**Kick-off: six-axis arc welding robot arm**

We need a floor-standing six-axis robot arm for MIG/MAG welding, delivered with its torch, wire feeder and spool carrier. The customer supplies builders of welding cells, who set the arm on their own floor plate and wire it to their own cabinet. They expect 300 a year.

- **Work:** reach 1,437 mm from the base axis to the wrist centre. Payload 6 kg at the tool flange, on top of our torch.
- **Pace:** at least 200°/s on the three main axes, 380°/s on forearm roll and wrist bend, and 550°/s on the last axis. The base swings ±150° or more and the last axis ±180°, with all lines connected.
- **Accuracy:** repeatability ±0.1 mm.
- **Welding:** 350 A at 60% duty, with 1.2 mm wire from 15 kg S300 spools to ISO 544. The torch reaches into narrow frames between clamps, so its cable must stay within the arm's own outline. A bumped torch must stop the robot.
- **Supply:** 200 V three-phase drives, with 4.1 kW of rated motor power in all. The cabinet's power and signal cables end in size 16 B plugs, and must not be interchangeable.
- **Floor plate:** four M16 anchors on a 300 mm square, and four 12 mm pins on 300 × 240 mm.
- **Tool flange:** 62 h7 spigot, eight M4 on a 56 mm circle, one 4 mm pin.
- **Handling:** 250 kg at most with a full spool. Cell builders move it by fork truck, with tines up to 120 × 45 mm.
- **Cost:** aim for a factory cost of 11,000 dollars without the cabinet.

We have our own machining, sheet-metal, welding, paint and assembly shops. Regular suppliers cover forgings, stampings, extrusions, castings of every kind, plastic and rubber mouldings, springs, gears, printed parts, heat treatment, plating and electronics.

---

**What the shoulder has to hold**

The reach comes first. If the shoulder stands on the base axis, a stretched arm puts the payload 1,437 + 125 mm from it. If I set the shoulder 160 mm forward, the lever is 1,402 mm, and 6 kg asks 83 N m instead of 92. Every link beyond the shoulder gains too. So the chain is 160 forward, a 590 upper arm, then a forearm of 666 with its roll axis 170 above the elbow axis. √(666² + 170²) = 687, and 160 + 590 + 687 = 1,437. The 170 leaves room for the roll drive and the torch cable above the elbow.

With links, torch and feeder I estimate holding torques of 526 N m at J2, 154 at J3, 17 at J4 and 15 at J5. A spring balancer would relieve J2, but it adds cost and stands where the cables want to hang. I let the drive hold the arm. A 2 kW motor gives 6.37 N m, and × 121 × 0.8 that is 617; I hold it to the 570 that a size 40 cycloidal reducer bears at 5 rpm. At 15 rpm its rating is only 412, so frequent fast moves at full stretch eat into its life. That life stays open until it is worked out for the buyer's cycle, still to be asked for; if it is short, J2 needs the next size.

This margin also places the welding gear. A feeder on the floor would have to push 1.2 mm wire through metres of moving liner, so it rides behind the elbow, where about 12 kg, 0.45 m from J2 with the arm stretched, costs it some 53 N m. A full spool of 16 kg there would add 70 and take J2 to 596, past its limit. The spool therefore stands on the turret, and a conduit leads the wire across.

The 4.1 kW divides as 1.0, 2.0, 0.75, 0.15, 0.1 and 0.1 kW.

- **J1** carries no gravity load. I put the stretched arm at roughly 70 kg m², so a peak of 870 N m reaches 225°/s in about a third of a second.
- **J3** gives 2.39 × 105 × 0.8 = 200 N m against 154.
- **J4** gives 0.48 × 72 × 0.68 = 23 against 17.
- **J5** gives 0.32 × 80 × 0.68 = 17.4 against 15, the thinnest margin in the wrist.
- **J6** has 10. A 6 kg load held 100 mm off its axis asks 5.9.

**Lines through turning joints**

A torch cable slung over a solid wrist is cheaper, but it whips against clamps. I run it through the arm instead: J4 has a hollow shaft of 50 bore, and the tool flange a bore of 44. Between them the forearm is a beam on one side only, so the cable lies open beside it and can be seen and changed. It bows out to about 79 mm at most from the roll axis, while the beam's cover stands 123 off on the other side.

A hollow J4 pushes its motor aside. A strain-wave unit of 50:1 drives the shaft through a spur pair of 50 and 72 teeth. Plain gears would rattle at every reversal, so the pinion is split and sprung: 4 × 170 N × 25.5 mm × 72/50 = 25 N m, above the 17 that J4 holds. The two wrist motors sit in the forearm near the elbow and drive by toothed belts, which keeps their 1.1 kg off the wrist. J5 is a hollow strain-wave unit with its own crossed-roller bearing, carrying the wrist from one side. The J6 drive passes through it to a crown gear round the cable.

In the base, six cables pass up a steel tube inside a hollow J1 reducer, with the motor beside it. Clipped at the tube's lower end and above it, they would have some 165 mm to take 171° of twist, over 1,000°/m. I lay them in one loose turn round the base on a tray, which leaves at least 0.98 m between clips: 174°/m, against robot cable rated for 360.

Welding current stays off the arm. Plastic flanges and bars insulate the feeder, and the flanges beside the hot sockets are phenolic laminate. A bought shock sensor sits behind the torch neck.

J1 and J2 end against soft steel pins in polyurethane buffers. J1's peak puts 870 / 0.178 = 4.9 kN on its 20 mm pin. In a crash the pin should bend before the casting breaks, and one screw releases it.

**Made three hundred times**

Base and turret are cast iron, which costs little and damps well where weight does no harm. Upper arm, elbow, forearm and wrist are A356, at little more than a third of iron's density; iron there would overload J2. Die casting would give thinner walls, but dies this large spread over 300 arms a year don't fit 11,000 dollars, and the closed gear and cable rooms need sand cores anyway. So they are sand cast, with draft, mostly 3 mm of stock on machined faces, and risers or chills at heavy places such as the turret's 80 mm column.

Boxes, brackets and fork pockets are laser-cut and bent, with no tooling. The elbow cover is the one moulding, shaped to leave a plain two-part mould. The spool cover is vacuum-formed. Shafts are turned. Gears are hobbed, except the crown gear, which is toothed on the mill, and case-hardened. Motors, reducers, bearings, seals, wire drive and connectors are bought in standard frame sizes. Pilots centre the reducers of J1 to J3, and diamond pins clock them, so a small error between pilot and pin does no harm.

Assembly runs upward: the J1 reducer into the upturned turret, that onto the base, then tube, loom and tray from below. J2 and the upper arm follow. Elbow and wrist are built on benches. The feeder is lowered into its rail, slid forward over the torch cable's power pin and screwed fast. For service, notches and a gauge blade set five of the axes to zero, and a pin sets J5. A small side lid reaches the encoder batteries, and two thumb screws open the feeder's door.

**Against the memo**

Reach is met at 1,437 mm. The 6 kg payload, centred at the flange's face, is held within the continuous torques of J3 to J6. For J2 it isn't shown: 526 of 570 N m leaves 8% on estimated masses, which must be summed from the model. The life of its reducer is also to be worked out. Speeds are met: 225°/s on J1 to J3 for 200, 425 on J4 and J5 for 380, 629 on J6 for 550. J5's motor then turns at 425/6 × 80.4 = 5,700 of its 6,000 rpm, and J2's at 225/6 × 121 = 4,540 of 5,000. Lifting the stretched arm at that pace asks 526 × 3.93 / 0.8 = 2.6 kW, so J2 can do it only in short moves. The joints swing ±170° at the base and ±200° at J6. With all lines connected that is to be tested, since the welding bundle hangs free from the floor and the torch cable takes the twist of both J4 and J6: 390° over some 0.72 m, or 540°/m. Its maker must confirm that, or the controller must limit the sum of both.

Repeatability is missed where J6 reverses, and otherwise to be tested. J6 is the weak spot: about 0.1 mm of play at the crown gear's 35 mm radius, plus the spur pair's share, is 11 minutes of arc. That is 0.3 mm at the wire, so seams should approach from one side. Both J6 gear pairs must lose their play; how, in the wrist's narrow room, is to be worked out.

The cable's outline is to be tested. Bending the wrist square shortens the cable's free run from 362 mm to 326, and the slack of 36 bows it out by 2/π × √(326 × 36) = 69. With the cable's own radius of 10 that is 79, within the elbow's half width of 83. A bend of 130° would make it 96, so the controller ends J5 at 90° either way, which costs some wrist bend. A bumped torch opens the sensor's break contact; the stop itself hangs on the cabinet's safety input, and is to be tested with it. For 350 A at 60%, I expect about 110 °C at the sockets, to be tested. Rubber welding leads usually bear 85, so those there need heat-resistant insulation, or the sockets larger contacts. The feeder's torch socket would stand live and bare, so a phenolic hood covers it as far as the plug's insulated shank, and the test must run with it on. A key reaches the clamp screw through a 10 mm hole, too small for a finger. Wire and spool are met, with a 50 mm hub for the S300 bore. The supply is met at 200 V and 4.1 kW. The plugs are met: of the two size 16 B sockets, the power socket has pins and the signal socket female contacts. The floor plate is met with four 18 mm holes on the 300 mm square and four of 12 mm on 300 × 240, the tool flange with a 62 h7 spigot, eight M4 on 56 mm and a 4 mm pin. Mass is met at an estimated 215 of 250 kg, with room for heavy castings. The tines are met, in openings 78 mm high and about 149 wide. Cost is not costed; sand casting, bent sheet, standard drives and no balancer serve it, but quotes and shop hours must be summed against the 11,000 dollars.

Three more points stay open. J3 to J6 have no hard stops, so the forearm must be slung before J3's brake is released. J3 must get buffered stop pins like J2's, sized for its peak torque and a falling forearm, with their room beside the shock sensor's lead to be checked. They only end a fall, so the sling stays. Folded up beyond about 130°, the elbow cables may brush the welding bundle, so its clips must move or J3's range, now 180° up, must end there. And the feeder on its bracket will ring at an estimated 40 Hz, which needs a test on fast moves, and a stiffer bracket if the torch shakes.

The model that follows doesn't have the play-free J6 gears or the J3 stops yet. Both hold up its release, as do the open points above.

design.py (build123d, millimetres) builds the pieces and their assembly, and ends with product, the parts list, where each made piece names the folder of its shop programs. Its other words: bodies: what moves as one, the first standing still; joins: how the copies of a body hold; joints: a tree, each at 0 in the pose drawn; couples: gears, screws, belts and cables; cables: drawn only; order: each copy with the way it comes from, and how far; show: about six seconds of the product at work; stands: false if it is held, hung or bolted down; mounted: what a wall, door or bench holds; yearly: how many are made in a year; spec: the ratings, loads, sizes and flows of such a product; drives: what moves each axis; tools: tool points with their payload; tolerances: datums, sizes and fits that matter, by piece. Part 1 of 5:

FILE: design.py
"""Six-axis hollow-wrist arc welding robot, 6 kg, 1437 mm, with feeder, spool and torch."""

import math
from collections import defaultdict, namedtuple
from functools import cache

from build123d import *


# ---------------------------------------------------------------- axes and pose

SHOULDER_X, SHOULDER_Z = -160, 440
UPPER_L, ELBOW_RISE, FORE_L, FLANGE_L = 590, 170, 666, 125
LEAN_BACK, FORE_DROP, WRIST_BEND = 51, 12.5, 84.5

NEAR, FAR, UP, DOWN, FRONT, REAR = (0, -1, 0), (0, 1, 0), (0, 0, 1), (0, 0, -1), (-1, 0, 0), (1, 0, 0)

GROUND = Location()
UPPER = Pos(SHOULDER_X, 0, SHOULDER_Z) * Rot(0, LEAN_BACK - 90, 0)  # x runs from J2 to J3
ELBOW = UPPER * Pos(UPPER_L, 0, 0) * Rot(0, 90 - LEAN_BACK - FORE_DROP, 0)  # origin on J3, forearm toward -x
FORE = ELBOW * Pos(0, 0, ELBOW_RISE)  # x is the J4 axis
WRIST = FORE * Pos(-FORE_L, 0, 0) * Rot(0, -WRIST_BEND, 0)  # origin at the wrist centre, flange toward -x

# ---------------------------------------------------------------- standard sizes

PITCH = {3: 0.5, 4: 0.7, 5: 0.8, 6: 1, 8: 1.25, 10: 1.5, 12: 1.75, 14: 2, 16: 2}
CLEAR = {3: 3.4, 4: 4.5, 5: 5.5, 6: 6.6, 8: 9, 10: 11, 12: 13, 14: 15.5}
CAP_HEAD = {3: 5.5, 4: 7, 5: 8.5, 6: 10, 8: 13, 10: 16, 14: 21}  # ISO 4762
WASHER = {6: (6.4, 12, 1.6), 10: (10.5, 20, 2), 14: (15, 28, 2.5)}  # ISO 7089, 300 HV
SINK = {4: 7.5, 5: 10, 6: 11, 10: 20.5, 14: 28.5}  # those for M10 and M14 take a washer
BUTTON_HEAD = {3: 5.7, 4: 7.6, 5: 9.5, 6: 10.5}  # ISO 7380
SLIP, PRESS, PLASTIC_PRESS = 0.04, 0.03, 0.09  # off or on the shaft
TIGHT = 0.01  # bearing seats: N7 in housings, k5 on shafts
BONDED = 0.02  # play round a bearing that slides into its seat with retaining compound
NIP = 0.1  # left open beside a clamped bearing ring, so that the screws bear on the ring
CLINCH_HOLE = 5.4  # for self-clinching nuts M4
LEAD_IN = 0.5
STOCK = 3  # on the machined faces of castings
CORD, CORD_SEAT, CORD_GROOVE = 2, 1.5, 3  # O-rings: cord, depth and width of its room
DOWEL, DOWEL_IN = 6, 8  # the pins that clock the reducers and the forearm, and how far they enter each side
DIAMOND_SHANK, DIAMOND_HEAD, DIAMOND_LAND, DIAMOND_WAIST = 6.01, 5.99, 1, 4.4  # of those pins: n6, g6 and lands as in DIN 6321 C
PIN_ZONE, CASE_PIN_ZONE = 0.06, 0.016  # positions: of the turret's pilot bores and pin holes, and of the pin holes in the wrist's gear case
GAUGE = 4  # the blade or pin that sets an axis to its zero

# ---------------------------------------------------------------- places


def spot(x, y, z, out):
    """A plane through the point, facing out."""
    return Plane((x, y, z), x_dir=FAR if out[0] else REAR, z_dir=out)


def spots(plane, points):
    return [Plane(plane.from_local_coords((u, v, 0)), plane.x_dir, plane.z_dir) for u, v in points]


def polar(radius, angle):
    return radius * math.cos(math.radians(angle)), radius * math.sin(math.radians(angle))


def ring(plane, circle, count, start=0):
    return spots(plane, [polar(circle / 2, start + 360 * k / count) for k in range(count)])


def corners(plane, u, v):
    return spots(plane, [(u, v), (-u, v), (-u, -v), (u, -v)])


def lifted(planes, by):
    return [plane.offset(by) for plane in planes]


def behind(planes):
    """The same places on the other face of a sheet."""
    return [Plane(plane.offset(-SHEET).origin, plane.x_dir, -plane.z_dir) for plane in planes]


def turn(plane, angle):
    return Plane(plane.location * Rot(0, 0, angle))


def on(place, plane):
    return Plane(place.location * plane.location)


def level(z, out=UP):
    return spot(0, 0, z, out)


# ---------------------------------------------------------------- shapes


def figure(points, radius=0):
    """A face through corners (u, v) or (u, v, radius)."""
    if sum(a[0] * b[1] - b[0] * a[1] for a, b in zip(points, [*points[1:], points[0]])) < 0:
        points = points[::-1]
    tips, edges, turns = [Vector(p[:2]) for p in points], [], []
    for k, (p, tip) in enumerate(zip(points, tips)):
        r = p[2] if len(p) > 2 else radius
        a, b = (tips[k - 1] - tip).normalized(), (tips[(k + 1) % len(tips)] - tip).normalized()
        half = math.radians(a.get_angle(b)) / 2
        leg, crown = (r / math.tan(half), (a + b).normalized() * (r / math.sin(half) - r)) if r else (0, Vector())
        turns.append((tip + a * leg, tip + crown, tip + b * leg))
    for (start, middle, end), after in zip(turns, turns[1:] + turns[:1]):
        if start != end:
            edges.append(Edge.make_three_point_arc(start, middle, end))
        if end != after[0]:
            edges.append(Edge.make_line(end, after[0]))
    return Face(Wire(edges))


def oblong(u0, u1, v0, v1, radius=0):
    return figure([(u0, v0), (u1, v0), (u1, v1), (u0, v1)], radius)


def disc(d, u=0, v=0):
    return Face(Wire.make_circle(d / 2, Plane((u, v, 0))))


def teardrop(big, small, span):
    """Round a circle at the origin and a smaller one on +x."""
    normal = math.degrees(math.acos((big - small) / span))
    a, b = ([Vector(x, 0) + Vector(polar(r, angle)) for angle in angles]
            for x, r, angles in ((0, big, (normal, 180, -normal)), (span, small, (-normal, 0, normal))))
    return Face(Wire([Edge.make_three_point_arc(*a), Edge.make_line(a[2], b[0]), Edge.make_three_point_arc(*b), Edge.make_line(b[2], a[0])]))


def prism(plane, face, height, draft=0, edge=0):
    """The face raised from the plane, with draft and a rounded top edge."""
    solid = Solid.extrude_taper(face, (0, 0, height), draft) if draft else Solid.extrude(face, (0, 0, height))
    if edge:
        solid = solid.fillet(edge, solid.faces().sort_by(Axis.Z)[-1].edges())
    return solid.moved(plane.location)


def rod(plane, d, length):
    return Solid.make_cylinder(d / 2, length, plane)


def boss(plane, d, height, draft=3):
    return Solid.make_cone(d / 2, d / 2 - height * math.tan(math.radians(draft)), height, plane)


def brick(x0, x1, y0, y1, z0, z1):
    return Solid.make_box(x1 - x0, y1 - y0, z1 - z0, Plane((x0, y0, z0)))


def spun(points, plane=Plane.XY):
    """A body of revolution about the plane's normal, through corners (radius, height[, fillet])."""
    return Solid.revolve(figure(points).moved(Plane.XZ.location), 360, Axis.Z).moved(plane.location)


def inset(points, by):
    """A clockwise outline moved inward."""
    moved = []
    for (u0, v0), (u, v), (u1, v1) in zip(points[-1:] + points, points, points[1:] + points[:1]):
        a, b = math.hypot(u - u0, v - v0), math.hypot(u1 - u, v1 - v)
        along = Vector((u - u0) * b / a + (u1 - u) * a / b, (v - v0) * b / a + (v1 - v) * a / b).normalized()
        moved.append((u + by * along.Y, v - by * along.X))
    return moved


def curve(points, y, like):
    """A closed spline through points (x, z) at y, paced like another outline."""
    run = [0]
    for a, b in zip(like, like[1:] + like[:1]):
        run.append(run[-1] + math.dist(a, b))
    return Wire([Edge.make_spline([Vector(x, y, z) for x, z in points], periodic=True, parameters=run)])


def pillow(rim, y_rim, *sides):
    """A smooth body that is widest at the outline rim. Each side (face, y_face[, y_straight]) leans in from there,
    straight as far as y_straight, and rounds over to the flat outline face."""
    skin = [] if len(sides) == 2 else [Face(curve(rim, y_rim, rim))]
    for face, y_face, *straight in sides:
        def section(share, y):
            return curve([(a + (c - a) * share, b + (d - b) * share) for (a, b), (c, d) in zip(rim, face)], y, rim)

        y_start, begun = (straight[0], 0.2) if straight else (y_rim, 0)
        runs = [[section(0, y_rim), section(begun, y_start)]] if straight else []
        runs.append([])
        for k in range(5):
            rise = math.sin(0.32 * k) / math.sin(1.28)
            share = 0.8 * (1 - math.cos(0.32 * k)) / (1 - math.cos(1.28)) + 0.2 * rise
            runs[-1].append(section(begun + (1 - begun) * share, y_start + (y_face - y_start) * rise))
        skin += [f for run in runs for f in Solid.make_loft(run).faces() if f.geom_type != GeomType.PLANE]
        skin.append(Face(runs[-1][-1]))
    return Solid(Shell(skin)).fix()


def hull(rows, height=0):
    """A smooth body along x through rows (x, half width, bottom, top, fullness, swell toward the near upper corner)."""
    sections = []
    for x, half, bottom, top, full, swell in rows:
        points = []
        for angle in range(0, 360, 15):
            c, s = polar(1, angle)
            r = (abs(c) ** full + abs(s) ** full) ** (-1 / full) * (1 + swell * math.exp(-(((angle - 150) / 45) ** 2)))
            points.append(Vector(x, half * r * c, height + r * s * (top if s > 0 else -bottom)))
        sections.append(Wire([Edge.make_spline(points, periodic=True, parameters=list(range(25)))]))
    return Solid.make_loft(sections)


def flange(root, outward, up, width, height, t, wider=0, radius=0):
    """A sheet-metal wall bent up square, at an inside radius of t unless given. root: the middle of its outside corner;
    height: outside; wider: how far the wall runs on past each end of its bend."""
    plane, r = Plane(root, x_dir=outward, z_dir=Vector(outward).cross(Vector(up))), (radius or t) + t
    knee = Solid.revolve(oblong(-t, 0, -width / 2, width / 2).moved(Plane.XZ.location), -90, Axis((-r, 0, 0), UP))
    wall = [brick(-t, 0, r, height, -width / 2, width / 2)]
    if wider:
        wall.append(brick(-t, 0, r + t, height, -width / 2 - wider, width / 2 + wider))
    return knee.moved(Pos(0, r, 0)).fuse(*wall).moved(plane.location)


def gear_gaps(module, teeth, shift, thin):
    """The spaces between involute teeth of 20 degrees, thinned by so many modules; a tooth stands on +x."""
    pitch, angle = module * teeth / 2, math.radians(20)
    base, root, tip = pitch * math.cos(angle), pitch + module * (shift - 1.25), pitch + module * (shift + 1.2)

    def flank(r, side):
        a = math.acos(min(base / r, 1))
        half = (math.pi / 2 + 2 * shift * math.tan(angle) - thin) / teeth + math.tan(angle) - angle - math.tan(a) + a
        return Vector(polar(r, 180 / teeth + side * math.degrees(math.pi / teeth - half)))

    low = max(base, root)
    edges = [Edge.make_three_point_arc(*(flank(r, side) for r in (low, (2 * low + tip) / 3, tip))) for side in (-1, 1)]
    edges += [Edge.make_line(flank(r, -1), flank(r, 1)) for r in (root, tip)]
    if low > root:
        edges += [Edge.make_line(flank(root, side), flank(low, side)) for side in (-1, 1)]
    gap = Face(Wire(edges))
    return [gap.rotate(Axis.Z, 360 * k / teeth) for k in range(teeth)]


def tip_d(module, teeth, shift=0):
    return module * (teeth + 2 + 2 * shift)


# ---------------------------------------------------------------- machined features
# Each one cuts the part that is being built, and is listed in FEATURES for the machining programs.

FEATURES = []


def cut(*tools):
    add(list(tools), mode=Mode.SUBTRACT)


def feature(kind, tools, **sizes):
    FEATURES.append(dict(kind=kind, stock=Compound(solids()), **sizes))
    cut(*tools)


def steps(*rows):
    """A stepped profile (diameter, height) from rows (diameter, from, to); gaps between rows become cones."""
    return [point for d, z0, z1 in rows for point in ((d, z0), (d, z1))]


def turned(outside, inside=(), lead_in=LEAD_IN):
    """Revolves profiles (diameter, height) about z, with a lead-in on each square outside corner."""
    ends = list(inside)[::-1] or [(0, outside[-1][1]), (0, outside[0][1])]
    loop = [Vector(d / 2, z) for d, z in dict.fromkeys([*outside, *ends])]
    profile = []
    for before, here, after in zip(loop[-1:] + loop, loop, loop[1:] + loop[:1]):
        a, b = here - before, after - here
        size = min(lead_in, a.length / 2.5, b.length / 2.5)
        if here.X and size > 0.15 and a.normalized().cross(b.normalized()).Z > 0.999:
            profile += [here - a.normalized() * size, here + b.normalized() * size]
        else:
            profile.append(here)
    points = [(round(p.X, 4), round(p.Y, 4)) for p in profile]
    FEATURES.append(dict(kind="turned", profile=points))
    add(spun(points))


def hole_shape(d, depth, core_d=0, core_depth=0):
    """A hole with the drill's point, sunk from just above z = 0."""
    core_d, core_depth = core_d or d, core_depth or depth
    rim = [(d / 2, 0.2), (d / 2, -depth), (core_d / 2, -depth), (core_d / 2, -core_depth)]
    return spun([(0, 0.2), *dict.fromkeys(rim), (0, -core_depth - 0.18 * core_d)])


def copies(shape, planes):
    return [shape.moved(plane.location) for plane in planes]


def drilled(planes, d, depth):
    feature("drilled", copies(hole_shape(d, depth + 0.5), planes), planes=planes, d=d, depth=depth + 0.5)


def reamed(planes, d, depth, past=1.5):
    """The drill goes so far past the reamer; in a jig both go equally deep."""
    feature("reamed", copies(hole_shape(d, depth, d - 0.2, depth + past), planes), planes=planes, d=d, depth=depth, past=past)


def tapped(planes, d, depth, pitch=0, through=False):
    pitch = pitch or PITCH[d]
    depth += 2 * pitch * through
    shape = hole_shape(d, depth, d - pitch, depth + 2 * pitch)
    feature("tapped", copies(shape, planes), planes=planes, d=d, depth=depth, pitch=pitch)


def sunk(floors, d, height):
    """Counterbores and spot faces, from their floors up."""
    feature("sunk", [rod(floor, d, height) for floor in floors], planes=floors, d=d, height=height)


def bored(mouth, d, depth, fit=True, lead=LEAD_IN):
    """A round seat, with a lead-in if something is fitted into it."""
    lead *= fit
    rim = dict.fromkeys([(d / 2 + lead, 0), (d / 2, -lead), (d / 2, -depth)])
    feature("bored", [spun([(0, 0), *rim, (0, -depth)], mouth)], planes=[mouth], d=d, depth=depth, fit=fit, lead=lead)


def milled(floor, face, height, tool=0):
    """Clears the face from the floor up."""
    feature("milled", [prism(floor, face, height)], planes=[floor], face=face, height=height, tool=tool)


def grooved(mouth, d):
    """The face groove for an O-ring of that mean diameter."""
    inner, outer = (d - CORD_GROOVE) / 2, (d + CORD_GROOVE) / 2
    feature("grooved", [spun([(inner, 0), (inner, -CORD_SEAT), (outer, -CORD_SEAT), (outer, 0)], mouth)], planes=[mouth], d=d)


def coned(end, d, length, angle, radius):
    """A lead-in on the end of a round, blended into it by a radius."""
    r = d / 2
    waste = [(r - length * math.tan(math.radians(angle)), 0), (r, -length, radius), (r, -2 * length), (d, -2 * length), (d, 0)]
    feature("coned", [spun(waste, end)], planes=[end], d=d, length=length, angle=angle, radius=radius)


def dimpled(place, d):
    """A shallow cone of 140 degrees, so wide at the face."""
    feature("dimpled", [spun([(0, -0.18 * d), (d, 0.18 * d), (0, 0.18 * d)], place)], planes=[place], d=d)


def zero_notch(face, radius, angle, length=12):
    """A slot from that radius out through the rim. The gauge blade enters those of two links when their axis is at zero."""
    milled(turn(face, angle).offset(-GAUGE), oblong(radius, radius + length, -GAUGE / 2, GAUGE / 2, 1.5), GAUGE, 3)


def hobbed(module, teeth, z0, z1, shift=0, thin=0.06):
    gaps = [prism(level(z0), gap, z1 - z0) for gap in gear_gaps(module, teeth, shift, thin)]
    feature("hobbed", gaps, module=module, teeth=teeth, z0=z0, z1=z1, shift=shift, thin=thin)


def threaded(d, pitch, z0, z1):
    """An outside thread from z0 to its relief at the shoulder z1; it stays at its major diameter."""
    root, start = d - 1.6 * pitch, z1 - math.copysign(2 * pitch, z1 - z0)
    relief = spun([(root / 2, start), (d, start), (d, z1), (root / 2, z1)])
    feature("threaded", [relief], d=d, pitch=pitch, root=root, z0=z0, z1=z1)


def threaded_through(d, pitch, length):
    """An inside thread that is too large for a tap, from z = 0 up."""
    feature("threaded through", [rod(Plane.XY, d, length)], d=d, pitch=pitch, length=length)



Servo = namedtuple("Servo", "side pilot pilot_h circle screw flange shaft shaft_l stator brake encoder grams")
J1_SERVO = Servo(100, 95, 3, 115, 8, 10, 19, 35, 88, 32, 22, 4600)
J2_SERVO = Servo(130, 110, 3, 145, 8, 12, 19, 35, 100, 32, 26, 7500)
J3_SERVO = Servo(80, 70, 3, 90, 6, 8, 19, 35, 92, 32, 26, 3200)
J4_SERVO = Servo(60, 50, 3, 70, 5, 6, 11, 25, 42, 22, 18, 950)
WRIST_SERVO = Servo(40, 30, 2.5, 46, 4, 4, 8, 25, 54, 26, 20, 560)
KEY_W, KEY_TOP, FLAT = 6, 2.5, 0.5  # DIN 6885 key on shafts of 19; depth of the flat on smaller ones

# Cycloidal reducers: z = 0 on the case flange's seat, +z toward the output
Cycloid = namedtuple("Cycloid", "flange_d flange_t pilot pilot_l nose out_d out_z bore circle screws screw planet planets pin")
J1_RV = Cycloid(222, 20, 182, 20, 44, 150, 48, 54, 204, 8, 10, 40, 3, 60)
J2_RV = Cycloid(190, 24, 160, 28, 36, 134, 40, 40, 175, 16, 8, 56, 2, 52)
J3_RV = Cycloid(145, 20, 124, 22, 32, 105, 36, 30, 134, 16, 6, 44, 2, 40)
J1_OUTPUT = [polar(60, 40 * k) for k in range(9)]
J2_OUTPUT = [polar(r, a + half) for half in (0, 180) for r, a in ((52, 40), (45, 75), (52, 110))]
J3_OUTPUT = [polar(r, a + half) for half in (0, 180) for r, a in ((39, 55), (34, 90), (39, 125))]
J1_RATIO, J2_RATIO, J3_RATIO, WAVE_RATIO = 32.54, 121, 105, 50
INPUT_GEAR_L, INPUT_STEM = 40, 16
SPIGOT = 3  # how deep an output enters its link
J1_RING, J2_RING, J3_RING, TUBE_RING = 66, 56, 44, 56  # O-rings between the grease in each bore and the screws round it
Coil = namedtuple("Coil", "wire outer coils free fitted")  # compression springs


def case_dowel(rv, seat):
    return spots(turn(seat, 22.5 + 180 / rv.screws), [(rv.circle / 2, 0)])


def output_dowel(rv, face):
    return spots(face, [(-rv.pin, 0)])


# ---------------------------------------------------------------- base

ANCHOR_PITCH, ANCHOR_D = 300, 18  # four M16 anchors on a 300 square
FOOT, FOOT_T, FOOT_LOBE, FOOT_WAIST = 400, 21, 50, 14
ANCHORS = corners(level(FOOT_T), ANCHOR_PITCH / 2, ANCHOR_PITCH / 2)
FOOT_DOWELS, FOOT_DOWEL_D = corners(level(0, DOWN), ANCHOR_PITCH / 2, 120), 12  # H7, for the floor plate's pins
BASE_R0, BASE_R1, BASE_H, BASE_WALL = 172, 149, 232, 10
TURRET_Z = 238
DECK_Z0, DECK_Z1 = 172, TURRET_Z - J1_RV.out_z + SPIGOT
DECK_DRAINS = ring(level(DECK_Z1 + STOCK), 244, 4, 45)
TAIL_W, TAIL_H, BOX_TILT = 200, 166, 14
TAIL_SCREW = spot(185, -98.5, 126, NEAR).rotated((-2, 0, 0))
BOX_FACE = Plane((228, 0, 97), x_dir=FAR, z_dir=(polar(1, BOX_TILT)[0], 0, polar(1, BOX_TILT)[1]))
BOX_W, BOX_H, BOX_D, SHEET = 270, 136, 94, 2
BOX_WINDOW, BOX_SCREWS = oblong(-64, 64, -40, 40, 12), (82, 48)
EARTH_X, EARTH_STUD = 82, spot(95, 0, BOX_D, DOWN)  # base and box each have their own earth
BOX_SEAM = [spot(x, side * (BOX_H / 2 - SHEET), 13, (0, side, 0)) for x in (-90, 90) for side in (-1, 1)]
LID_FACE = spot(-BOX_W / 2, 0, 45, FRONT)
LID_SIZE, LID_SCREWS = (116, 74), (50, 30)
BOARD_SIZE, BOARD_SCREWS, BOARD_HOLE, BOARD_LIFT, BOARD_T, BOARD_PLUG_X = (84, 44), (37, 17), 3.2, 8, 1.6, -37
CELL_Y, CELL_PEGS, CELL_PEG_D = 9.5, [(-23.25, 6), (23.25, -6)], 2.65  # AA holders
SOCKETS, SOCKET_SCREWS = spots(level(BOX_D), [(0, 28), (0, -28)]), (51.5, 16)  # size 16 B bulkhead housings
LID_HOLES, SOCKET_HOLES = corners(LID_FACE, *LID_SCREWS), [hole for socket in SOCKETS for hole in corners(socket, *SOCKET_SCREWS)]
FORK_X, FORK_L, FORK_Y, FORK_Z, FORK_H, FORK_T = 22, 324, 335, 24, 92, 4
FORK_EARS, FORK_EAR_Y, FORK_SEAM, FORK_FOOT_T = (-96, 96), 172, 76, 10
FORK_SCREWS = spots(level(FORK_Z), [(FORK_X + x, side * FORK_EAR_Y) for x in FORK_EARS for side in (-1, 1)])
TUBE_D, TUBE_BORE, TUBE_CIRCLE, TUBE_TOP = 48, 42, 72, 318
# The six cables through J1 fill a clip of 26 in the base and another on the turret. A loop round the base, which lies loose
# on a tray, leaves a metre between the two clips to take the twist
LOOM_D, LOOM_REACH, LOOM_SLEEVE_D = 26, 60, 28
HARNESS_POST = spot(95, LOOM_REACH, 122, DOWN)
BASE_CLIP = turn(HARNESS_POST, -30)
TRAY_D, TRAY_Z, TRAY_CIRCLE, TRAY_EAR_W, TRAY_PLAY = 320, 6, 342, 18, 0.4
TRAY_EARS = [spots(turn(level(TRAY_Z, DOWN), 90 * k), [(TRAY_CIRCLE / 2, 0)])[0] for k in range(4)]
LOOM_LOOP = [(14, 5, 125), (45, 35, 77), (43, 90, 40), (-2, 129, 23),
             *[(*polar(144, angle), TRAY_Z + (LOOM_SLEEVE_D + 1) / 2) for angle in (120, 150, 180)], (-113, -83, 28), (-42, -116, 52), (35, -85, 86)]
CLIP_W, CLIP_T, BAND_W, BAND_T = 18, 4, 10, 1.5  # a cable clip's steel foot and its band
J1_MARK = -94  # where round the base and the turret their zero notches are
# A stop is a soft steel pin in a buffer. It bears its motor's peak torque; in a crash it bends, spares the castings and is renewed
STOP_PIN, STOP_D = 20, 32
STOP_R, STOP_L, STOP_IN, LUG_T = 178, 42, 36, 25  # J1's clears the ledge by over 4, and meets the lug just past 170 degrees

# ---------------------------------------------------------------- turret

J1_MODULE, J1_TEETH = 1.5, (106, 30)
J1_SEAT = level(TURRET_Z, DOWN)
J1_MOTOR = spot(0, J1_MODULE * sum(J1_TEETH) / 2, 304, UP)
CENTRE_GEAR_Z, CENTRE_BEARING_Z = (268, 280), 284
J1_PINION_Z, J1_PINION_L, J1_PINION_SCREW = CENTRE_GEAR_Z[0] - 1, 32, 24
DISC_R, DRUM_R = 152, 117
J2_SEAT = spot(SHOULDER_X, -48, SHOULDER_Z, NEAR)
J2_MOTOR = spot(SHOULDER_X, 26, SHOULDER_Z, FAR)
DRUM_FACE_Y, COLUMN_Y = -62, (-50, 30)
DRUM_FACE = spot(SHOULDER_X, DRUM_FACE_Y, SHOULDER_Z, NEAR)
J2_STOP_R, J2_STOP_L = 120, 22
J2_STOP_PIN, J2_STOP_IN = 16, 36  # thinner than J1's, as the dog meets it close to its seat
J2_STOPS = spots(DRUM_FACE, [polar(J2_STOP_R, angle) for angle in (-21, 256)])  # the arm's dog meets them 2 degrees past its range
J2_MARK, J3_MARK = 30, 210  # the zero notches on turret and elbow, for the upper arm upright and the forearm square
COLUMN = [(-186, 268), (-191, 304), (-203, 360), (-180, 450), (-110, 500), (-56, 480), (-20, 425), (10, 370), (0, 300), (-60, 268),
          (-120, 257), (-168, 254)]
BELL = [(0, 266), (146, 266), (108, 298, 50), (92, 350, 60), (34, 394, 70), (0, 394)]
BELL_ROOM = [(0, 312), (93, 312, 5), (82, 345, 50), (31, 383, 60), (0, 383)]
RIM_DRAINS = spots(J1_SEAT, [polar(130, angle) for angle in (205, 222, 239)])
NOSE_SEAT, STOP_SCREW = spot(-STOP_R, 0, 250, DOWN), spot(-STOP_R, 22, 276, FAR)
TERMINAL_SEAT, TERMINAL_SCREWS = spot(166, -9, 284, UP), [(-26, -30), (8, 28)]
TERMINAL_H, TERMINAL_PLUGS = 35, [spot(49, -22, 16, REAR), spot(-49, 24, 26, FRONT)]
STAND_Z = 296
STAND_SCREWS = spots(level(STAND_Z), [(96, 58), (126, 58), (111, 90)])
J1_PLUGS = [spot(70, 28, STAND_Z, UP), spot(62, -146, 270, NEAR)]  # the nipple's drilling passes 6.5 over the O-ring's face
J2_TURN = 30  # of the J2 motor, whose plugs stand clear above the J1 motor
J2_PLUGS = ring(J2_MOTOR, 152, 2, 90 - J2_TURN)
LOOM_POST = spot(LOOM_REACH, LOOM_D / 2, TUBE_TOP + 13, FAR)
LOOM_CLIP = Plane(LOOM_POST.offset(CLIP_T).origin, x_dir=UP, z_dir=NEAR)
TRUNK_CLIP, HOSE_REACH = turn(spot(168, 30, 266, FAR), -130), 22
FAR_CLIP_HOLES = [LOOM_POST, TRUNK_CLIP]
RIB_T = 4  # of the plate that ribs and cable brackets are cut from
OUTRIGGER_X, OUTRIGGER_Y = 150, (-46, -151)
OUTRIGGER_SEAT = spot(170, OUTRIGGER_Y[0], 263, NEAR)
OUTRIGGER_SCREWS = spots(OUTRIGGER_SEAT, [(0, -10), (0, 10)])
TURRET_CLIP, LOOP_CLIP = turn(spot(126, OUTRIGGER_Y[1], 291, NEAR), 205), turn(spot(128, OUTRIGGER_Y[1], 247, NEAR), 200)

# ---------------------------------------------------------------- upper arm (x along it, z toward its front)

ARM_Y = (-163, -140, -101)  # outer face, widest line, inner face
ARM_RIM = [(-90, 0), (-78, 45), (-45, 76), (0, 86), (60, 78), (117, 65), (196, 41), (296, 23), (375, 14), (461, 13), (515, 25),
           (552, 52), (590, 70), (628, 60), (653, 33), (661, 0), (651, -37), (625, -64), (585, -78), (518, -93), (414, -109),
           (263, -120), (150, -118), (75, -105), (0, -91), (-47, -78), (-79, -45)]
ARM_FACE = [(-84, 0), (-73, 41), (-42, 70), (0, 78), (56, 58), (108, 18), (190, -10), (292, -20), (374, -24), (462, -15), (519, 11),
            (556, 46), (591, 65), (625, 55), (648, 30), (655, 0), (646, -34), (622, -58), (583, -71), (516, -82), (413, -97),
            (263, -107), (151, -105), (77, -94), (1, -84), (-44, -72), (-74, -42)]
ARM_RECESS = [(-77, 0), (-66, 38), (-38, 66), (0, 75), (45, 66), (84, 24), (132, -8), (150, -44), (132, -78), (75, -84),
              (0, -77), (-40, -66), (-67, -38)]
ARM_ROOM = [(108, -40), (122, 0), (160, 12), (230, 8), (300, -2), (380, -8), (460, -6), (520, 2), (542, -20), (536, -52), (505, -74),
            (414, -91), (263, -102), (160, -100), (120, -82)]
ARM_WINDOW = [(400, -66, 5), (445, -49, 20), (505, -16, 8), (510, -64, 8), (405, -82, 5)]
RECESS_Y, CUP_Y, CUP_D = -134, -108, 116
J3_SEAT = spot(0, -30, 0, NEAR)
J2_FACE = spot(0, J2_SEAT.origin.Y - J2_RV.out_z, 0, NEAR)
J3_FACE = spot(UPPER_L, J3_SEAT.origin.Y - J3_RV.out_z, 0, NEAR)
J2_GRIP, J3_GRIP = 31, 30  # with the washer
DOG_SEAT, DOG_R, DOG_T, DOG_H, DOG_FILLET = turn(spot(0, ARM_Y[2] - 3, 0, FAR), 5), (102, 127), 28, 36, 12
ARM_OUTER = spot(0, ARM_Y[0], 0, NEAR)
ARM_COVER = [(214, -104, 4), (214, -86, 4), (376, -60, 400), (470, -26, 200), (580, 56, 5), (591, 47, 5), (586, 23, 3), (557, 7, 8),
             (550, -4, 6), (530, -6, 10), (528, -76, 8), (414, -95, 600), (270, -105, 600)]
ARM_COVER_SCREWS = [(232, -94), (330, -84), (425, -49), (519, -68), (522, 4)]
BUNDLE_D, HARNESS_D, HOSE_D, CLIP_REACH = 46, 40, 16, 46
BUNDLE_CLIPS = [spot(193, ARM_Y[0], -81, NEAR).rotated((0, -33, 0)), spot(476, ARM_Y[0] - SHEET, -78, NEAR).rotated((0, 60, 0))]
HARNESS_CLIP, HARNESS_REACH = spot(86, RECESS_Y + 1.5, -24, NEAR).rotated((0, 165, 0)), 30
# A clip under the cover's tab leads the trunk out along the J3 axis, so that its loop keeps its span at every angle
ARM_TAB, ARM_TAB_SCREWS = turn(spot(UPPER_L, ARM_Y[0], 0, NEAR), 25), [(-17, 39), (3, 39)]
TAB_CLIP = turn(spot(12, HARNESS_D / 2 + CLIP_T, -35, NEAR), 50)  # in the tab's frame
ARM_PLUG = spot(38, RECESS_Y + 1.5, -8, NEAR)
RECESS_SCREWS, SPARE_SCREW = spots(ARM_PLUG, [(-10, 11), (-18, -8)]), spot(227, ARM_Y[0], -24, NEAR)

# ---------------------------------------------------------------- elbow (origin on J3)

ELBOW_ROWS = [(-284, 76, -76, 76, 2, 0), (-258, 79, -81, 82, 2.1, 0), (-230, 82, -86, 89, 2.3, 0), (-195, 83, -87, 94, 2.4, 0),
              (-155, 83, -85, 98, 2.4, 0), (-120, 83, -82, 99, 2.4, 0), (-96, 81, -78, 95, 2.4, 0), (-79, 76, -72, 84, 2.4, 0)]
ELBOW_FRONT, ELBOW_REAR, ELBOW_SIDE = -281, -82, -84
LEG = [(-229, 88), (-226, 124), (-180, 140), (-136, 124), (-120, 88), (-92, 68), (-52, 68), (-15, 80), (28, 77), (66, 49), (82, 0),
       (70, -43), (32, -76), (-18, -80), (-66, -65), (-120, -35), (-163, -3), (-203, 42)]
LEG_Y = (-34, 41)
J3_SEAT_D = 156  # the reducer's seat runs out through the leg's rim
J3_MOTOR = spot(0, LEG_Y[1] - STOCK, 0, FAR)
J3_PLUGS = spots(J3_MOTOR, [(0, 49), (0, -49)])
J3_GLANDS = spots(J3_MOTOR, [(-150, -42), (-122, -26)])
LEG_PAD = [spot(-132, -38, 10, NEAR), spot(-100, -38, -14, NEAR)]
TOP_BOSSES, TOP_STOCK = [spot(x, 0, 276, UP) for x in (-186, -131)], 6
ELBOW_COVER = figure([(-246, 99, 60), (-89, 99, 48), (-89, 252, 28), (-246, 252, 24)])
ELBOW_COVER_H, ELBOW_COVER_SCREWS = 24, [(-234, 239), (-167, 245), (-239, 169), (-208, 112), (-146, 106), (-96, 196)]
HOOD, HOOD_H, HOOD_MOUTH = turn(spot(-129, ELBOW_SIDE, 134, NEAR), -45), 37, -9  # the trunk leaves outward, beyond the upper arm's sweep
ELBOW_CLIP = turn(spot(-176, ELBOW_SIDE + 3, 123, NEAR), -33)
SPLITTER, SPLITTER_SCREWS = spot(-212, ELBOW_SIDE, 178, NEAR), [(0, 44), (0, -44)]

# The J4 drive
J4_MODULE, J4_TEETH = 1.5, (72, 50)
J4_OFFSET = J4_MODULE * sum(J4_TEETH) / 2
J4_BEARING, J4_BEARING_X = (80, 120, 16), -271
J4_BORE, J4_CIRCLE, J4_LAND = 50, 65, 95
J4_GEAR_X, J4_HUB_X, BULKHEAD = (-246, -232), -208, (-226, -200)
# The pinion is split. Four springs of 170 N hold its halves against opposite flanks of the gear, up to 25 N m at J4
J4_THIN, PINION_W, SCISSOR_W, SCISSOR_HUB = 0.06, 8, 7, 36
SCISSOR_SPRING, SCISSOR_CIRCLE = Coil(1.6, 8, 6, 20, 16), 51
SCISSOR_TURN = math.degrees(4 * J4_THIN / J4_TEETH[1])  # between the halves, when they have taken up the backlash
SCISSOR_SEATS = [turn(level(PINION_W), 45 + 90 * k) for k in range(4)]
SCISSOR_TOP = PINION_W + SCISSOR_W + NIP
ROOT_X = -283
J4_SHAFT = spot(ROOT_X - SPIGOT, 0, 0, REAR)
J4_BOLTS = [polar(J4_CIRCLE / 2, a + 90 * k) for k in range(4) for a in (30, 60)]
J4_DOWEL, J4_MARK_R = [(41, 0)], 72.5
GUIDE_TUBE, GUIDE_X, GUIDE_FLANGE, GUIDE_WALL_X = (22, 26), (-342, -198), (54, 6), (-340, -330)
LEAD_GAP, LEAD_PLACES = 36, [polar(GUIDE_TUBE[1] / 2 + 2.5, angle) for angle in (120, 100, 80, 60)]
RETAINER_D, RETAINER_CIRCLE = 141, 131
ADAPTER_FACE = spot(BULKHEAD[1], J4_OFFSET, ELBOW_RISE, REAR)
ADAPTER_SIDE, ADAPTER_T, ADAPTER_SCREWS, ADAPTER_RING = 93, 15, 37, 85
ADAPTER_HOLES = corners(ADAPTER_FACE, ADAPTER_SCREWS, ADAPTER_SCREWS)
WAVE17_D, WAVE17_CIRCLE, WAVE17_OUT, WAVE17_OUT_CIRCLE = 79, 71, 38, 27
REAR_FACE, DRIVE_ROOM_Y = spot(ELBOW_REAR, 0, ELBOW_RISE, REAR), 142
REAR_OPENING, REAR_T = oblong(-44, DRIVE_ROOM_Y, -50, 50, 12), 10
REAR_SCREWS = [(-52, 0), (-14, -57.5), (46, -57.5), (106, -57.5), (DRIVE_ROOM_Y + 7.5, 0), (106, 57.5), (46, 57.5), (-28, 57.5)]
J4_PLUGS = [spot(-238, DRIVE_ROOM_Y + 15, ELBOW_RISE + z, FAR) for z in (-18, 18)]
WIRE_RISE, SLEEVE_L, SLEEVE_CIRCLE, CONDUIT_D, TRUNK_D = 35, 68, 40, 20, 16
SLEEVE_PLACE = spots(REAR_FACE.offset(REAR_T), [(0, WIRE_RISE)])[0]
GAS_PORT, NIPPLE_L = spot(-15, 0, 16, FRONT), 12
SIGNAL_PORT, SIGNAL_PLUG_L = spot(0, -15, 16, NEAR), 16
PLUG_SCREWS, PLUG_SCREW_L = [spot(0, side * 15, 53, (0, side, 0)) for side in (-1, 1)], 8
PLUG_END, PLUG_PORT, LEAD_D = 60, GAS_PORT.offset(-6), 14  # welding leads of 50 mm2
PLUG_FLOAT, PLUG_BORE, SHANK_D, SHANK_END = 1, 5, 16, 88  # the plug floats in its sleeve, so that the feeder's socket alone places it
POWER_PIN_D, POWER_PIN_END, LINER_HEAD_T = 13, 119, 3  # the pin stands 30 deep in the socket

# ---------------------------------------------------------------- forearm (origin on J4, over J3)

BEAM = [(-732, 0), (-722, 35), (-699, 57), (-666, 66), (-635, 69), (-579, 87), (-501, 106), (-414, 116), (-352, 116), (-323, 102),
        (-309, 72), (-306, 43), (-314, 24), (-337, 17), (-391, 19), (-457, 15), (-536, -5), (-590, -29), (-619, -49), (-645, -63),
        (-675, -65), (-705, -53), (-725, -29)]
BEAM_Y, COVER_H, COVER_WALL = (-101, -68), 22, 4
TROUGH_Y = -80
COVER_SCREWS = [(-717, 26), (-624, 62), (-552, 85), (-478, 100), (-381, 109), (-319, 75), (-347, 26), (-412, 27), (-502, 14),
                (-588, -18), (-686, -53)]
HUMP = [(-479, 58), (-475, 86), (-455, 105), (-414, 112), (-354, 112), (-326, 99), (-313, 71), (-310, 45), (-319, 28), (-345, 23),
        (-400, 26), (-450, 30), (-471, 39)]
HUMP_Y = 48
ROOT_ROWS = [(ROOT_X + STOCK, 75, -75, 75, 2, 0), (-295, 75, -75, 75, 2, 0.05), (-315, 74, -74, 74, 2, 0.2),
             (-345, 72, -72, 72, 2, 0.33), (-400, 68, -68, 68, 2, 0.4)]
SCOOP = [(-296, -80), (-396, 24), (-396, 120), (-420, 120), (-420, -80)]
LEAD_WAY = [(-300, 10), (-300, 25, 4), (-312, 36, 6), (-326, 54, 4), (-346, 40, 4), (-329, 26, 4),
            (-329, 10)]  # from the J4 bore to the hump

# The wrist drives
BELT_PITCH, BELT_W, PITCH_LINE = 4.5, 6, 0.38  # S4.5M
PULLEY_W, PULLEY_RIM, GROOVE_W, GROOVE_DEPTH = 8.5, 2, 3, 1.8
Belt = namedtuple("Belt", "length motor wrist angle y set_back")  # the J5 motor is set back, so that its shaft ends inside its pulley
J5_BELT, J6_BELT = Belt(630, 23, 37, 16.5, -94.5, 9), Belt(729, 14, 38, 15, -106.5, 0)
PLATE_Y, PLATE_T, PLATE_SLOTS = -88, 4, [(30, 13), (30, -13), (-6, -29)]
J5_SEAT = spot(-FORE_L, -77, 0, NEAR)
WAVE20_D, WAVE20_CIRCLE, WAVE20_OUT, WAVE20_OUT_CIRCLE, WAVE20_T, WAVE20_SHAFT = 90, 82, 70, 60, 14, (21, 30)


def pitch_r(teeth):
    return teeth * BELT_PITCH / 2 / math.pi


def belt_span(belt):
    """The distance between the two pulleys."""
    half = (belt.length - (belt.motor + belt.wrist) * BELT_PITCH / 2) / 2
    return half - (pitch_r(belt.wrist) - pitch_r(belt.motor)) ** 2 / (2 * half)


def motor_seat(belt):
    u, v = polar(belt_span(belt), belt.angle)
    return spot(u - FORE_L, PLATE_Y + belt.set_back, v, NEAR)


J5_MOTOR, J6_MOTOR = motor_seat(J5_BELT), motor_seat(J6_BELT)
PLATE_SCREWS = spots(J5_MOTOR, [(-u, v) for u, v in PLATE_SLOTS]) + spots(J6_MOTOR, PLATE_SLOTS)

# ---------------------------------------------------------------- wrist (origin at its centre)

BARREL_D, BARREL_X, RING_L, RING_SPIGOT, RING_CIRCLE = 116, -95, 24, (86, 20), 101
THIN_BEARING = (60, 78, 10)
FLANGE_SPIGOT, FLANGE_BORE, FLANGE_CIRCLE = (62, 6), 44, 56  # hollow tool flange: 62 h7, eight M4, one pin of 4 H7
J6_TEETH, J6_MODULE = (17, 63), 1

CROWN_TEETH, CROWN_MODULE, CROWN_SHIFT, CROWN_R = (14, 56), 1.25, 0.2, (34.5, 38.5)
LAY_X = -J6_MODULE * sum(J6_TEETH) / 2
CROWN_X, CROWN_CIRCLE, CROWN_WEB = BARREL_X + RING_SPIGOT[1], 52, 19
# Of the face gear's play the quench may take 0.05. Both meshes together leave 11 minutes of arc at the flange, or 0.3 at the wire
J6_THIN, CROWN_PLAY = 0.03, 0.11
CROWN_RELIEF = 0.02  # room for the pinion's tips, for each millimetre under the pitch line
SHIM_T, SPACER_D, SPACER_L = 1.7, 66, 14
INNER_SEAL, CROWN_BORE = (35, 45, 7), 40
CASE_Y, GEAR_PLATE_T, CASE_R = -56, 10, 42
CASE_FACE = spot(0, CASE_Y, 0, NEAR)
CASE_BOLTS = [polar(WAVE20_OUT_CIRCLE / 2, a) for a in (-105, -63, -21, 21, 63, 105)]
CASE_SCREWS, CASE_DOWELS = [(-71.5, 22), (-71.5, -22)], [(-19, 36), (-19, -36)]
LAY_BEARING_Y, WALL_X = -41, (-45, -38)
SLEEVE_D, BEARING_SLEEVE_L, SLEEVE_FLANGE = 20, 48, 38
SLEEVE_SCREWS = [polar(15, angle) for angle in (-90, 0, 90)]
BUSH_RIM, BUSH_BORE = 2.5, 30
GROMMET_D, GROMMET_Z = 42, (-4.5, 1.2)  # where its seat in the guide bush begins and ends
BUSH_SCREWS = [spot(WALL_X[1] + BUSH_RIM, 0, z, REAR) for z in (-30.5, 30.5)]
WRIST_PLUGS = [spot(-68, 0, side * BARREL_D / 2, (0, 0, side)) for side in (-1, 1)]
J5_MARK = (-29, -37)  # the gauge pin passes through the gear case into the forearm when the wrist is straight
J5_MARK_HOLE = spot(J5_MARK[0] - FORE_L, BEAM_Y[1], J5_MARK[1], FAR)

# ---------------------------------------------------------------- torch (z from the flange face toward the work)

TORCH = WRIST * Plane((-FLANGE_L, 0, 0), x_dir=UP, z_dir=FRONT).location
ADAPTER_L, SENSOR_END, HOLDER_END, SENSOR_CIRCLE, SENSOR_STUB = 18, 94, 181, 74, 40
NECK_D, NECK_BORE, NECK_START, NECK_KNEE, NECK_ANGLE, NECK_R, NECK_LEG = 17, 11, 105, 311, 30, 70, 66
NECK_END = Pos(0, 0, NECK_KNEE) * Rot(0, NECK_ANGLE, 0) * Pos(0, 0, NECK_LEG)
JACKET_D, SOCKET_END, NECK_RING_Z, NECK_KEY = 19, 165, 122, (4, 10)
NECK_LEAD, NECK_LEAD_ANGLE, NECK_LEAD_R = 2, 20, 2  # the lead-in for the O-ring, to ISO 3601-2
NECK_SCREW, HOLDER_SCREW = spot(13, 5, 152, FAR), spot(0, 28, 112, FAR)
NECK_THREAD, DIFFUSER_NECK, DIFFUSER_END, INSULATOR_L, INSULATOR_RIM, SEAT_END = 14, 3, 52, 31, 3, 26
DIFFUSER_THREAD, INSULATOR_THREAD, SEAT_THREAD = 14, 18, 22  # one inside the other, each with a pitch of 1
NOZZLE_START, NOZZLE_END, STICK_OUT = 12, 104, 15

# ---------------------------------------------------------------- feeder (in the elbow's frame)

FEEDER_X, FEEDER_Y, FEEDER_Z = (64, 340), 86, (126, 302)
WIRE_Z = ELBOW_RISE + WIRE_RISE
RAIL_X, RAIL_Z, RAIL_H, RAIL_T = (64, 408), 97, 25, 2.5
SADDLE_X, SADDLE_H = (84, 310), 22
BRACKET_Z, BRACKET_T, BRACKET_W, BRACKET_END = RAIL_Z - RAIL_T, 8, 100, SADDLE_X[1]
BRACKET_SCREWS = [(y, z) for y in (-36, 36) for z in (-32, -4)]
CHEEK = [(-72, 168, 3), (-60, 168, 8), (60, 102, 4), (60, 94), (300, 94), (300, 82, 4), (130, 68, 60), (44, 68, 20), (10, 78, 20), (-72, 78, 12)]
RAIL_SCREWS = spots(level(BRACKET_Z), [(x, y) for x in (150, 240) for y in (-36, 36)])
BAR_X, BAR_W, BAR_SCREW_Z, BAR_SCREW_Y = (110, 277, 327), 20, 113, 55
LID_SCREWS_XZ = [(75, 280), (75, 150), (329, 280), (329, 150), (113, 138), (298, 138)]
HANDLE_X, HANDLE_PITCH = (84, 316), 96
HANDLE_FEET = [spot(0, side * HANDLE_PITCH / 2, 0, DOWN) for side in (-1, 1)]
DRIVE_X = 181
DRIVE_FLOOR, DRIVE_PAD = turn(spot(DRIVE_X, 0, FEEDER_Z[0] + SHEET, UP), 180), (-62, 62, -21, 39, 0, 15)
DRIVE_SEAT, DRIVE_SCREWS = DRIVE_FLOOR.offset(DRIVE_PAD[-1]), [(x, y) for x in (-41, 41) for y in (-13, 30)]
PAD_SCREWS = [(x, y) for x in (-56, 56) for y in (-13, 30)]
DOOR_FACE, DOOR_SIZE, DOOR_WINDOW = spot(DRIVE_X, FEEDER_Y, 221, FAR), (160, 142), (126, 126)
DOOR_SCREWS = [(-72, 0), (72, 0)]
VALVE_SEAT, VALVE_SCREWS = spot(255, -52, FEEDER_Z[0] + SHEET, UP), [(0, -19), (0, 19)]
# What is live passes the feeder's walls in plastic flanges, clear of the sheet
LIVE_PORTS = [spot(FEEDER_X[1], -52, 180, REAR), spot(FEEDER_X[0], 0, WIRE_Z, FRONT), spot(FEEDER_X[1], 0, WIRE_Z, REAR)]
PORT_D, PORT_T, PORT_PITCH, PORT_PLAY = 40, 5, 58, 0.25
PORT_SCREWS = [hole for port in LIVE_PORTS for hole in ring(port, PORT_PITCH, 2, 90)]
POWER_STUD, TORCH_SOCKET, WIRE_INLET = lifted(LIVE_PORTS, PORT_T)
GAS_OUT, GAS_IN = spot(FEEDER_X[0], -60, 148, FRONT), spot(FEEDER_X[1], -54, 274, REAR)
FITTING_L, STUD_THREAD, STUD_TAIL = 42, 20, 34
SOCKET_SCREW = spot(-8, -13, 33, FRONT)  # in the torch socket's frame
SOCKET_HOOD, HOOD_WALL = (41, 49, 46), 3  # width, height and length of the live socket's hood
CONTROL_GLAND, SENSOR_GLAND = (spot(FEEDER_X[1], y, 238, REAR) for y in (-26, -66))

# ---------------------------------------------------------------- spool (z along its axis, from the cover's face)

SPOOL = spot(228, 212, 424, FAR)  # the stand and its screws' heads lie outboard of the J3 motor's path
STAND_T, SPINDLE_D, SPINDLE_PILOT, SPINDLE_NECK = 8, 25, 18, 24
SPOOL_SIZE, SPOOL_Z = (300, 100, 50.5), 22  # ISO 544 spool S300, at its least width and bore
COVER_R, COVER_DEPTH, COVER_TRIM, COVER_T, COVER_BEADS = 162, 56, 5, 2.5, (80, 103, 126)
COVER_NOSE, COVER_PLAY = (30, 204), 0.1  # play: the formed sheet may come out that much thicker
STAND = [(-146, 108), (-146, 26, 40), (-50, -42, 40), (127, -51, 200), (252, -68, 22), (262, -28, 16), (55, 30, 100), (28, 54, 20),
         (-86, 82, 30), (-86, 108)]
STAND_TOE, STAND_RIBS = 44, [spot(x, 0, STAND_Z + STAND_T, REAR) for x in (86, 134)]  # in the turret's frame
SPOOL_SCREW, GUIDE_POST = (30, 33), (240, -44)
CAP_T, DRIVE_PIN = 16, (44.5, 0)  # ISO 544: a drive hole of 10 or more at 44.5
SPOOL_END, POST_EYE, POST_FLAT = SPOOL_Z + SPOOL_SIZE[1], SPOOL_Z + SPOOL_SIZE[1] / 2, 10
HUB_Z, HUB_THREAD = (14, SPOOL_END + CAP_T), (48, 3)
BRAKE_Z, BRAKE_SPRING = 96, Coil(2, 18, 6, 36, 24)  # 80 N, for a drag of 0.9 N m with a full spool
KEEPER_Z, HUB_PLAY = 82, 1  # the washer that keeps the hub on the spindle leaves it room to grow when warm


# ================================================================ castings: the outside, the cored room, the machining


@cache
def base_outside():
    with BuildPart() as part:
        with BuildSketch(level(-STOCK)) as foot:
            RectangleRounded(FOOT, FOOT, FOOT_LOBE)
            with PolarLocations(FOOT / 2 - FOOT_WAIST + 500, 4):
                Circle(500, mode=Mode.SUBTRACT)
            fillet([v for v in foot.vertices() if min(abs(v.X), abs(v.Y)) < ANCHOR_PITCH / 2 - 5], 150)
        extrude(amount=FOOT_T + STOCK, taper=3)
        fillet(part.faces().sort_by(Axis.Z)[-1].edges(), 3)
        add(spun([(0, 10), (BASE_R0 + 6, 10), (BASE_R0 + 6, FOOT_T - 1), (BASE_R0 - 1, FOOT_T + 1, 6), (BASE_R1, BASE_H, 3),
                  (BASE_R1 - 11, BASE_H, 3), (BASE_R1 - 14, DECK_Z1 + STOCK, 6), (0, DECK_Z1 + STOCK)]))
        tail = prism(level(-STOCK), oblong(100, 290, -TAIL_W / 2 - 3, TAIL_W / 2 + 3), TAIL_H + STOCK, 2)
        tail = tail.fillet(8, tail.faces().sort_by(Axis.Z)[-1].edges().filter_by(Axis.X))
        add(tail.cut(prism(BOX_FACE.offset(STOCK), oblong(-150, 150, -150, 150), 120)))
        add(prism(level(TAIL_H - 6), oblong(142, STOP_R + 12, -LUG_T / 2, LUG_T / 2, 4), BASE_H - TAIL_H + 4, 1, 2))  # the J1 stop meets this lug
        add(prism(turn(level(130), J1_MARK), oblong(139, 157, -27, 27, 5), 97, 1, 2))  # the ledge runs out into the cone
        add([boss(pad.offset(-8), 30, 8, 8) for pad in FORK_SCREWS])
    return part.part.solid()


@cache
def base_room():
    """Under the deck, and through the tail to the connector box."""
    inner = BASE_R0 - BASE_WALL
    with BuildPart() as part:
        add(spun([(0, -STOCK - 1), (inner + 2, -STOCK - 1), (inner - 16, DECK_Z0 - STOCK, 10), (0, DECK_Z0 - STOCK)]))
        tunnel = prism(spot(100, 0, 0, REAR), oblong(12 - TAIL_W / 2, TAIL_W / 2 - 12, 14, TAIL_H - 12, 12), 160)
        add(tunnel.cut(prism(BOX_FACE.offset(-18), oblong(-150, 150, -150, 150), 120)))
        add(prism(BOX_FACE.offset(-24), BOX_WINDOW, 24 + STOCK + 1))
        cut(boss(HARNESS_POST.offset(-55), 26, 55 + STOCK, 4))
    return part.part.solid()


def tray_ear(play=0):
    """About its screw, with x outward."""
    half = TRAY_EAR_W / 2 + play
    return oblong(-3 * half, half, -half, half, 5.5)


def make_base():
    under_deck = level(DECK_Z0, DOWN)
    with BuildPart() as part:
        add(base_outside())
        cut(base_room())
        drilled(ANCHORS, ANCHOR_D, FOOT_T + STOCK)
        drilled(DECK_DRAINS, CLEAR[6], DECK_Z1 - DECK_Z0 + 2 * STOCK + 1)
        tapped([TAIL_SCREW], 6, 12, through=True)
        milled(level(0, DOWN), oblong(-260, 320, -260, 260, 40), STOCK)
        reamed(FOOT_DOWELS, FOOT_DOWEL_D, FOOT_T + 1)
        for ear in TRAY_EARS:
            milled(ear, tray_ear(TRAY_PLAY), TRAY_Z)
        tapped(TRAY_EARS, 5, 10)
        milled(under_deck, disc(146), STOCK)
        grooved(under_deck, TUBE_RING)
        tapped(ring(under_deck, TUBE_CIRCLE, 4, 45), 5, 12)
        sunk([HARNESS_POST], 24, STOCK)
        tapped([HARNESS_POST], 6, 14)
        milled(level(DECK_Z1), disc(J1_RV.pilot + 14), STOCK)
        bored(level(DECK_Z1), J1_RV.out_d, SPIGOT)
        bored(level(DECK_Z1 - SPIGOT), TUBE_D, DECK_Z1 - SPIGOT - DECK_Z0 + 1)
        grooved(level(DECK_Z1 - SPIGOT), J1_RING)
        drilled(spots(level(DECK_Z1 - SPIGOT), J1_OUTPUT), CLEAR[10], DECK_Z1 - SPIGOT - DECK_Z0)
        reamed(output_dowel(J1_RV, level(DECK_Z1 - SPIGOT)), DOWEL, DOWEL_IN + 1)
        zero_notch(level(BASE_H), BASE_R1 - 7, J1_MARK)
        tapped([spot(pad.origin.X, pad.origin.Y, 0, DOWN) for pad in FORK_SCREWS], 10, FORK_Z, through=True)
        milled(BOX_FACE, oblong(-170, 170, -160, 140, 40), STOCK)
        tapped(corners(BOX_FACE, *BOX_SCREWS) + spots(BOX_FACE, [(EARTH_X, 0)]), 6, 12)
    return part.part


def loom_post():
    """Stands in the bell's hollow, and carries the clip over the centre tube."""
    return prism(LOOM_POST.offset(-21), oblong(-11, 11, -11, 40, 6), 21, 2)


@cache
def turret_outside():
    near, far = spot(0, 0, 0, NEAR), spot(0, 0, 0, FAR)
    face = DRUM_FACE_Y - STOCK
    with BuildPart() as part:
        add(spun([(0, TURRET_Z - STOCK), (DISC_R, TURRET_Z - STOCK), (DISC_R - 2, 276, 16), (86, 296, 60), (0, 297)]))
        add(spun(BELL).cut(brick(-200, 200, 1, 200, 200, 500)))
        add(pillow(COLUMN, 0, (inset(COLUMN, 9), COLUMN_Y[0]), (inset(COLUMN, 7), COLUMN_Y[1])))
        add(spun([(0, face), (DRUM_R - 2, face, 9), (DRUM_R, 0), (DRUM_R - 3, 34, 26), (0, 34)], spot(SHOULDER_X, 0, SHOULDER_Z, FAR)))
        add(prism(near, oblong(90, 186, 241, 288, 9), 48, 2, 5).fuse(prism(far, oblong(90, 186, -288, -241, 9), 30, 2, 5)))
        add([boss(stop.offset(DRUM_FACE_Y), 40, -face, 1.5) for stop in J2_STOPS])
        add(prism(near.offset(143), oblong(-22, 2, TURRET_Z - STOCK, 272, 2), 14, 2))  # the tab for the zero notch
        # Pads for the J1 stop, the J1 motor, the spool stand and a grease plug
        nose = NOSE_SEAT.origin.Z - STOCK
        add(prism(near, oblong(-STOP_R - 18, -140, nose, 300, 3), 24, 2).fuse(prism(far, oblong(-STOP_R - 18, -140, -300, -nose, 3), 24, 2)))
        add(prism(far.offset(-0.4), oblong(-60, 60, -J1_MOTOR.origin.Z - STOCK - 3, -246, 5), J1_MOTOR.origin.Y + 57, 1))
        add(prism(far.offset(-0.5), oblong(50, 146, -STAND_Z - STOCK - 2, -246, 9), 110, 1, 5))
        add(boss(J1_PLUGS[1].offset(-70), 30, 70 + STOCK, 3))
        add(loom_post())
    return part.part.solid()


@cache
def turret_rooms():
    """The J1 and J2 gear rooms, the hollow of the bell, where the harness comes up, and a relief under the rim."""
    j1 = spun([(0, TURRET_Z - 5), (J1_RV.pilot / 2 - STOCK, TURRET_Z - 5), (J1_RV.pilot / 2 - STOCK, 256), (82, 258),
               (82, CENTRE_BEARING_Z - STOCK, 4), (22, CENTRE_BEARING_Z - STOCK), (22, 315), (0, 315)])
    j2 = spun([(0, 18), (J2_RV.pilot / 2 - STOCK, 18), (J2_RV.pilot / 2 - STOCK, -26), (73, -28), (73, -38), (100, -38, 5), (100, -52, 8), (24, -52),
               (24, -84), (0, -84)], J2_SEAT)
    hollow = (spun(BELL_ROOM) & brick(-50, 120, -120, 40, 300, 400)) - loom_post()
    relief = spun([(119, TURRET_Z - 5), (141, TURRET_Z - 5), (139, 254, 6), (121, 254, 6)])
    return j1, j2, hollow.solid(), relief
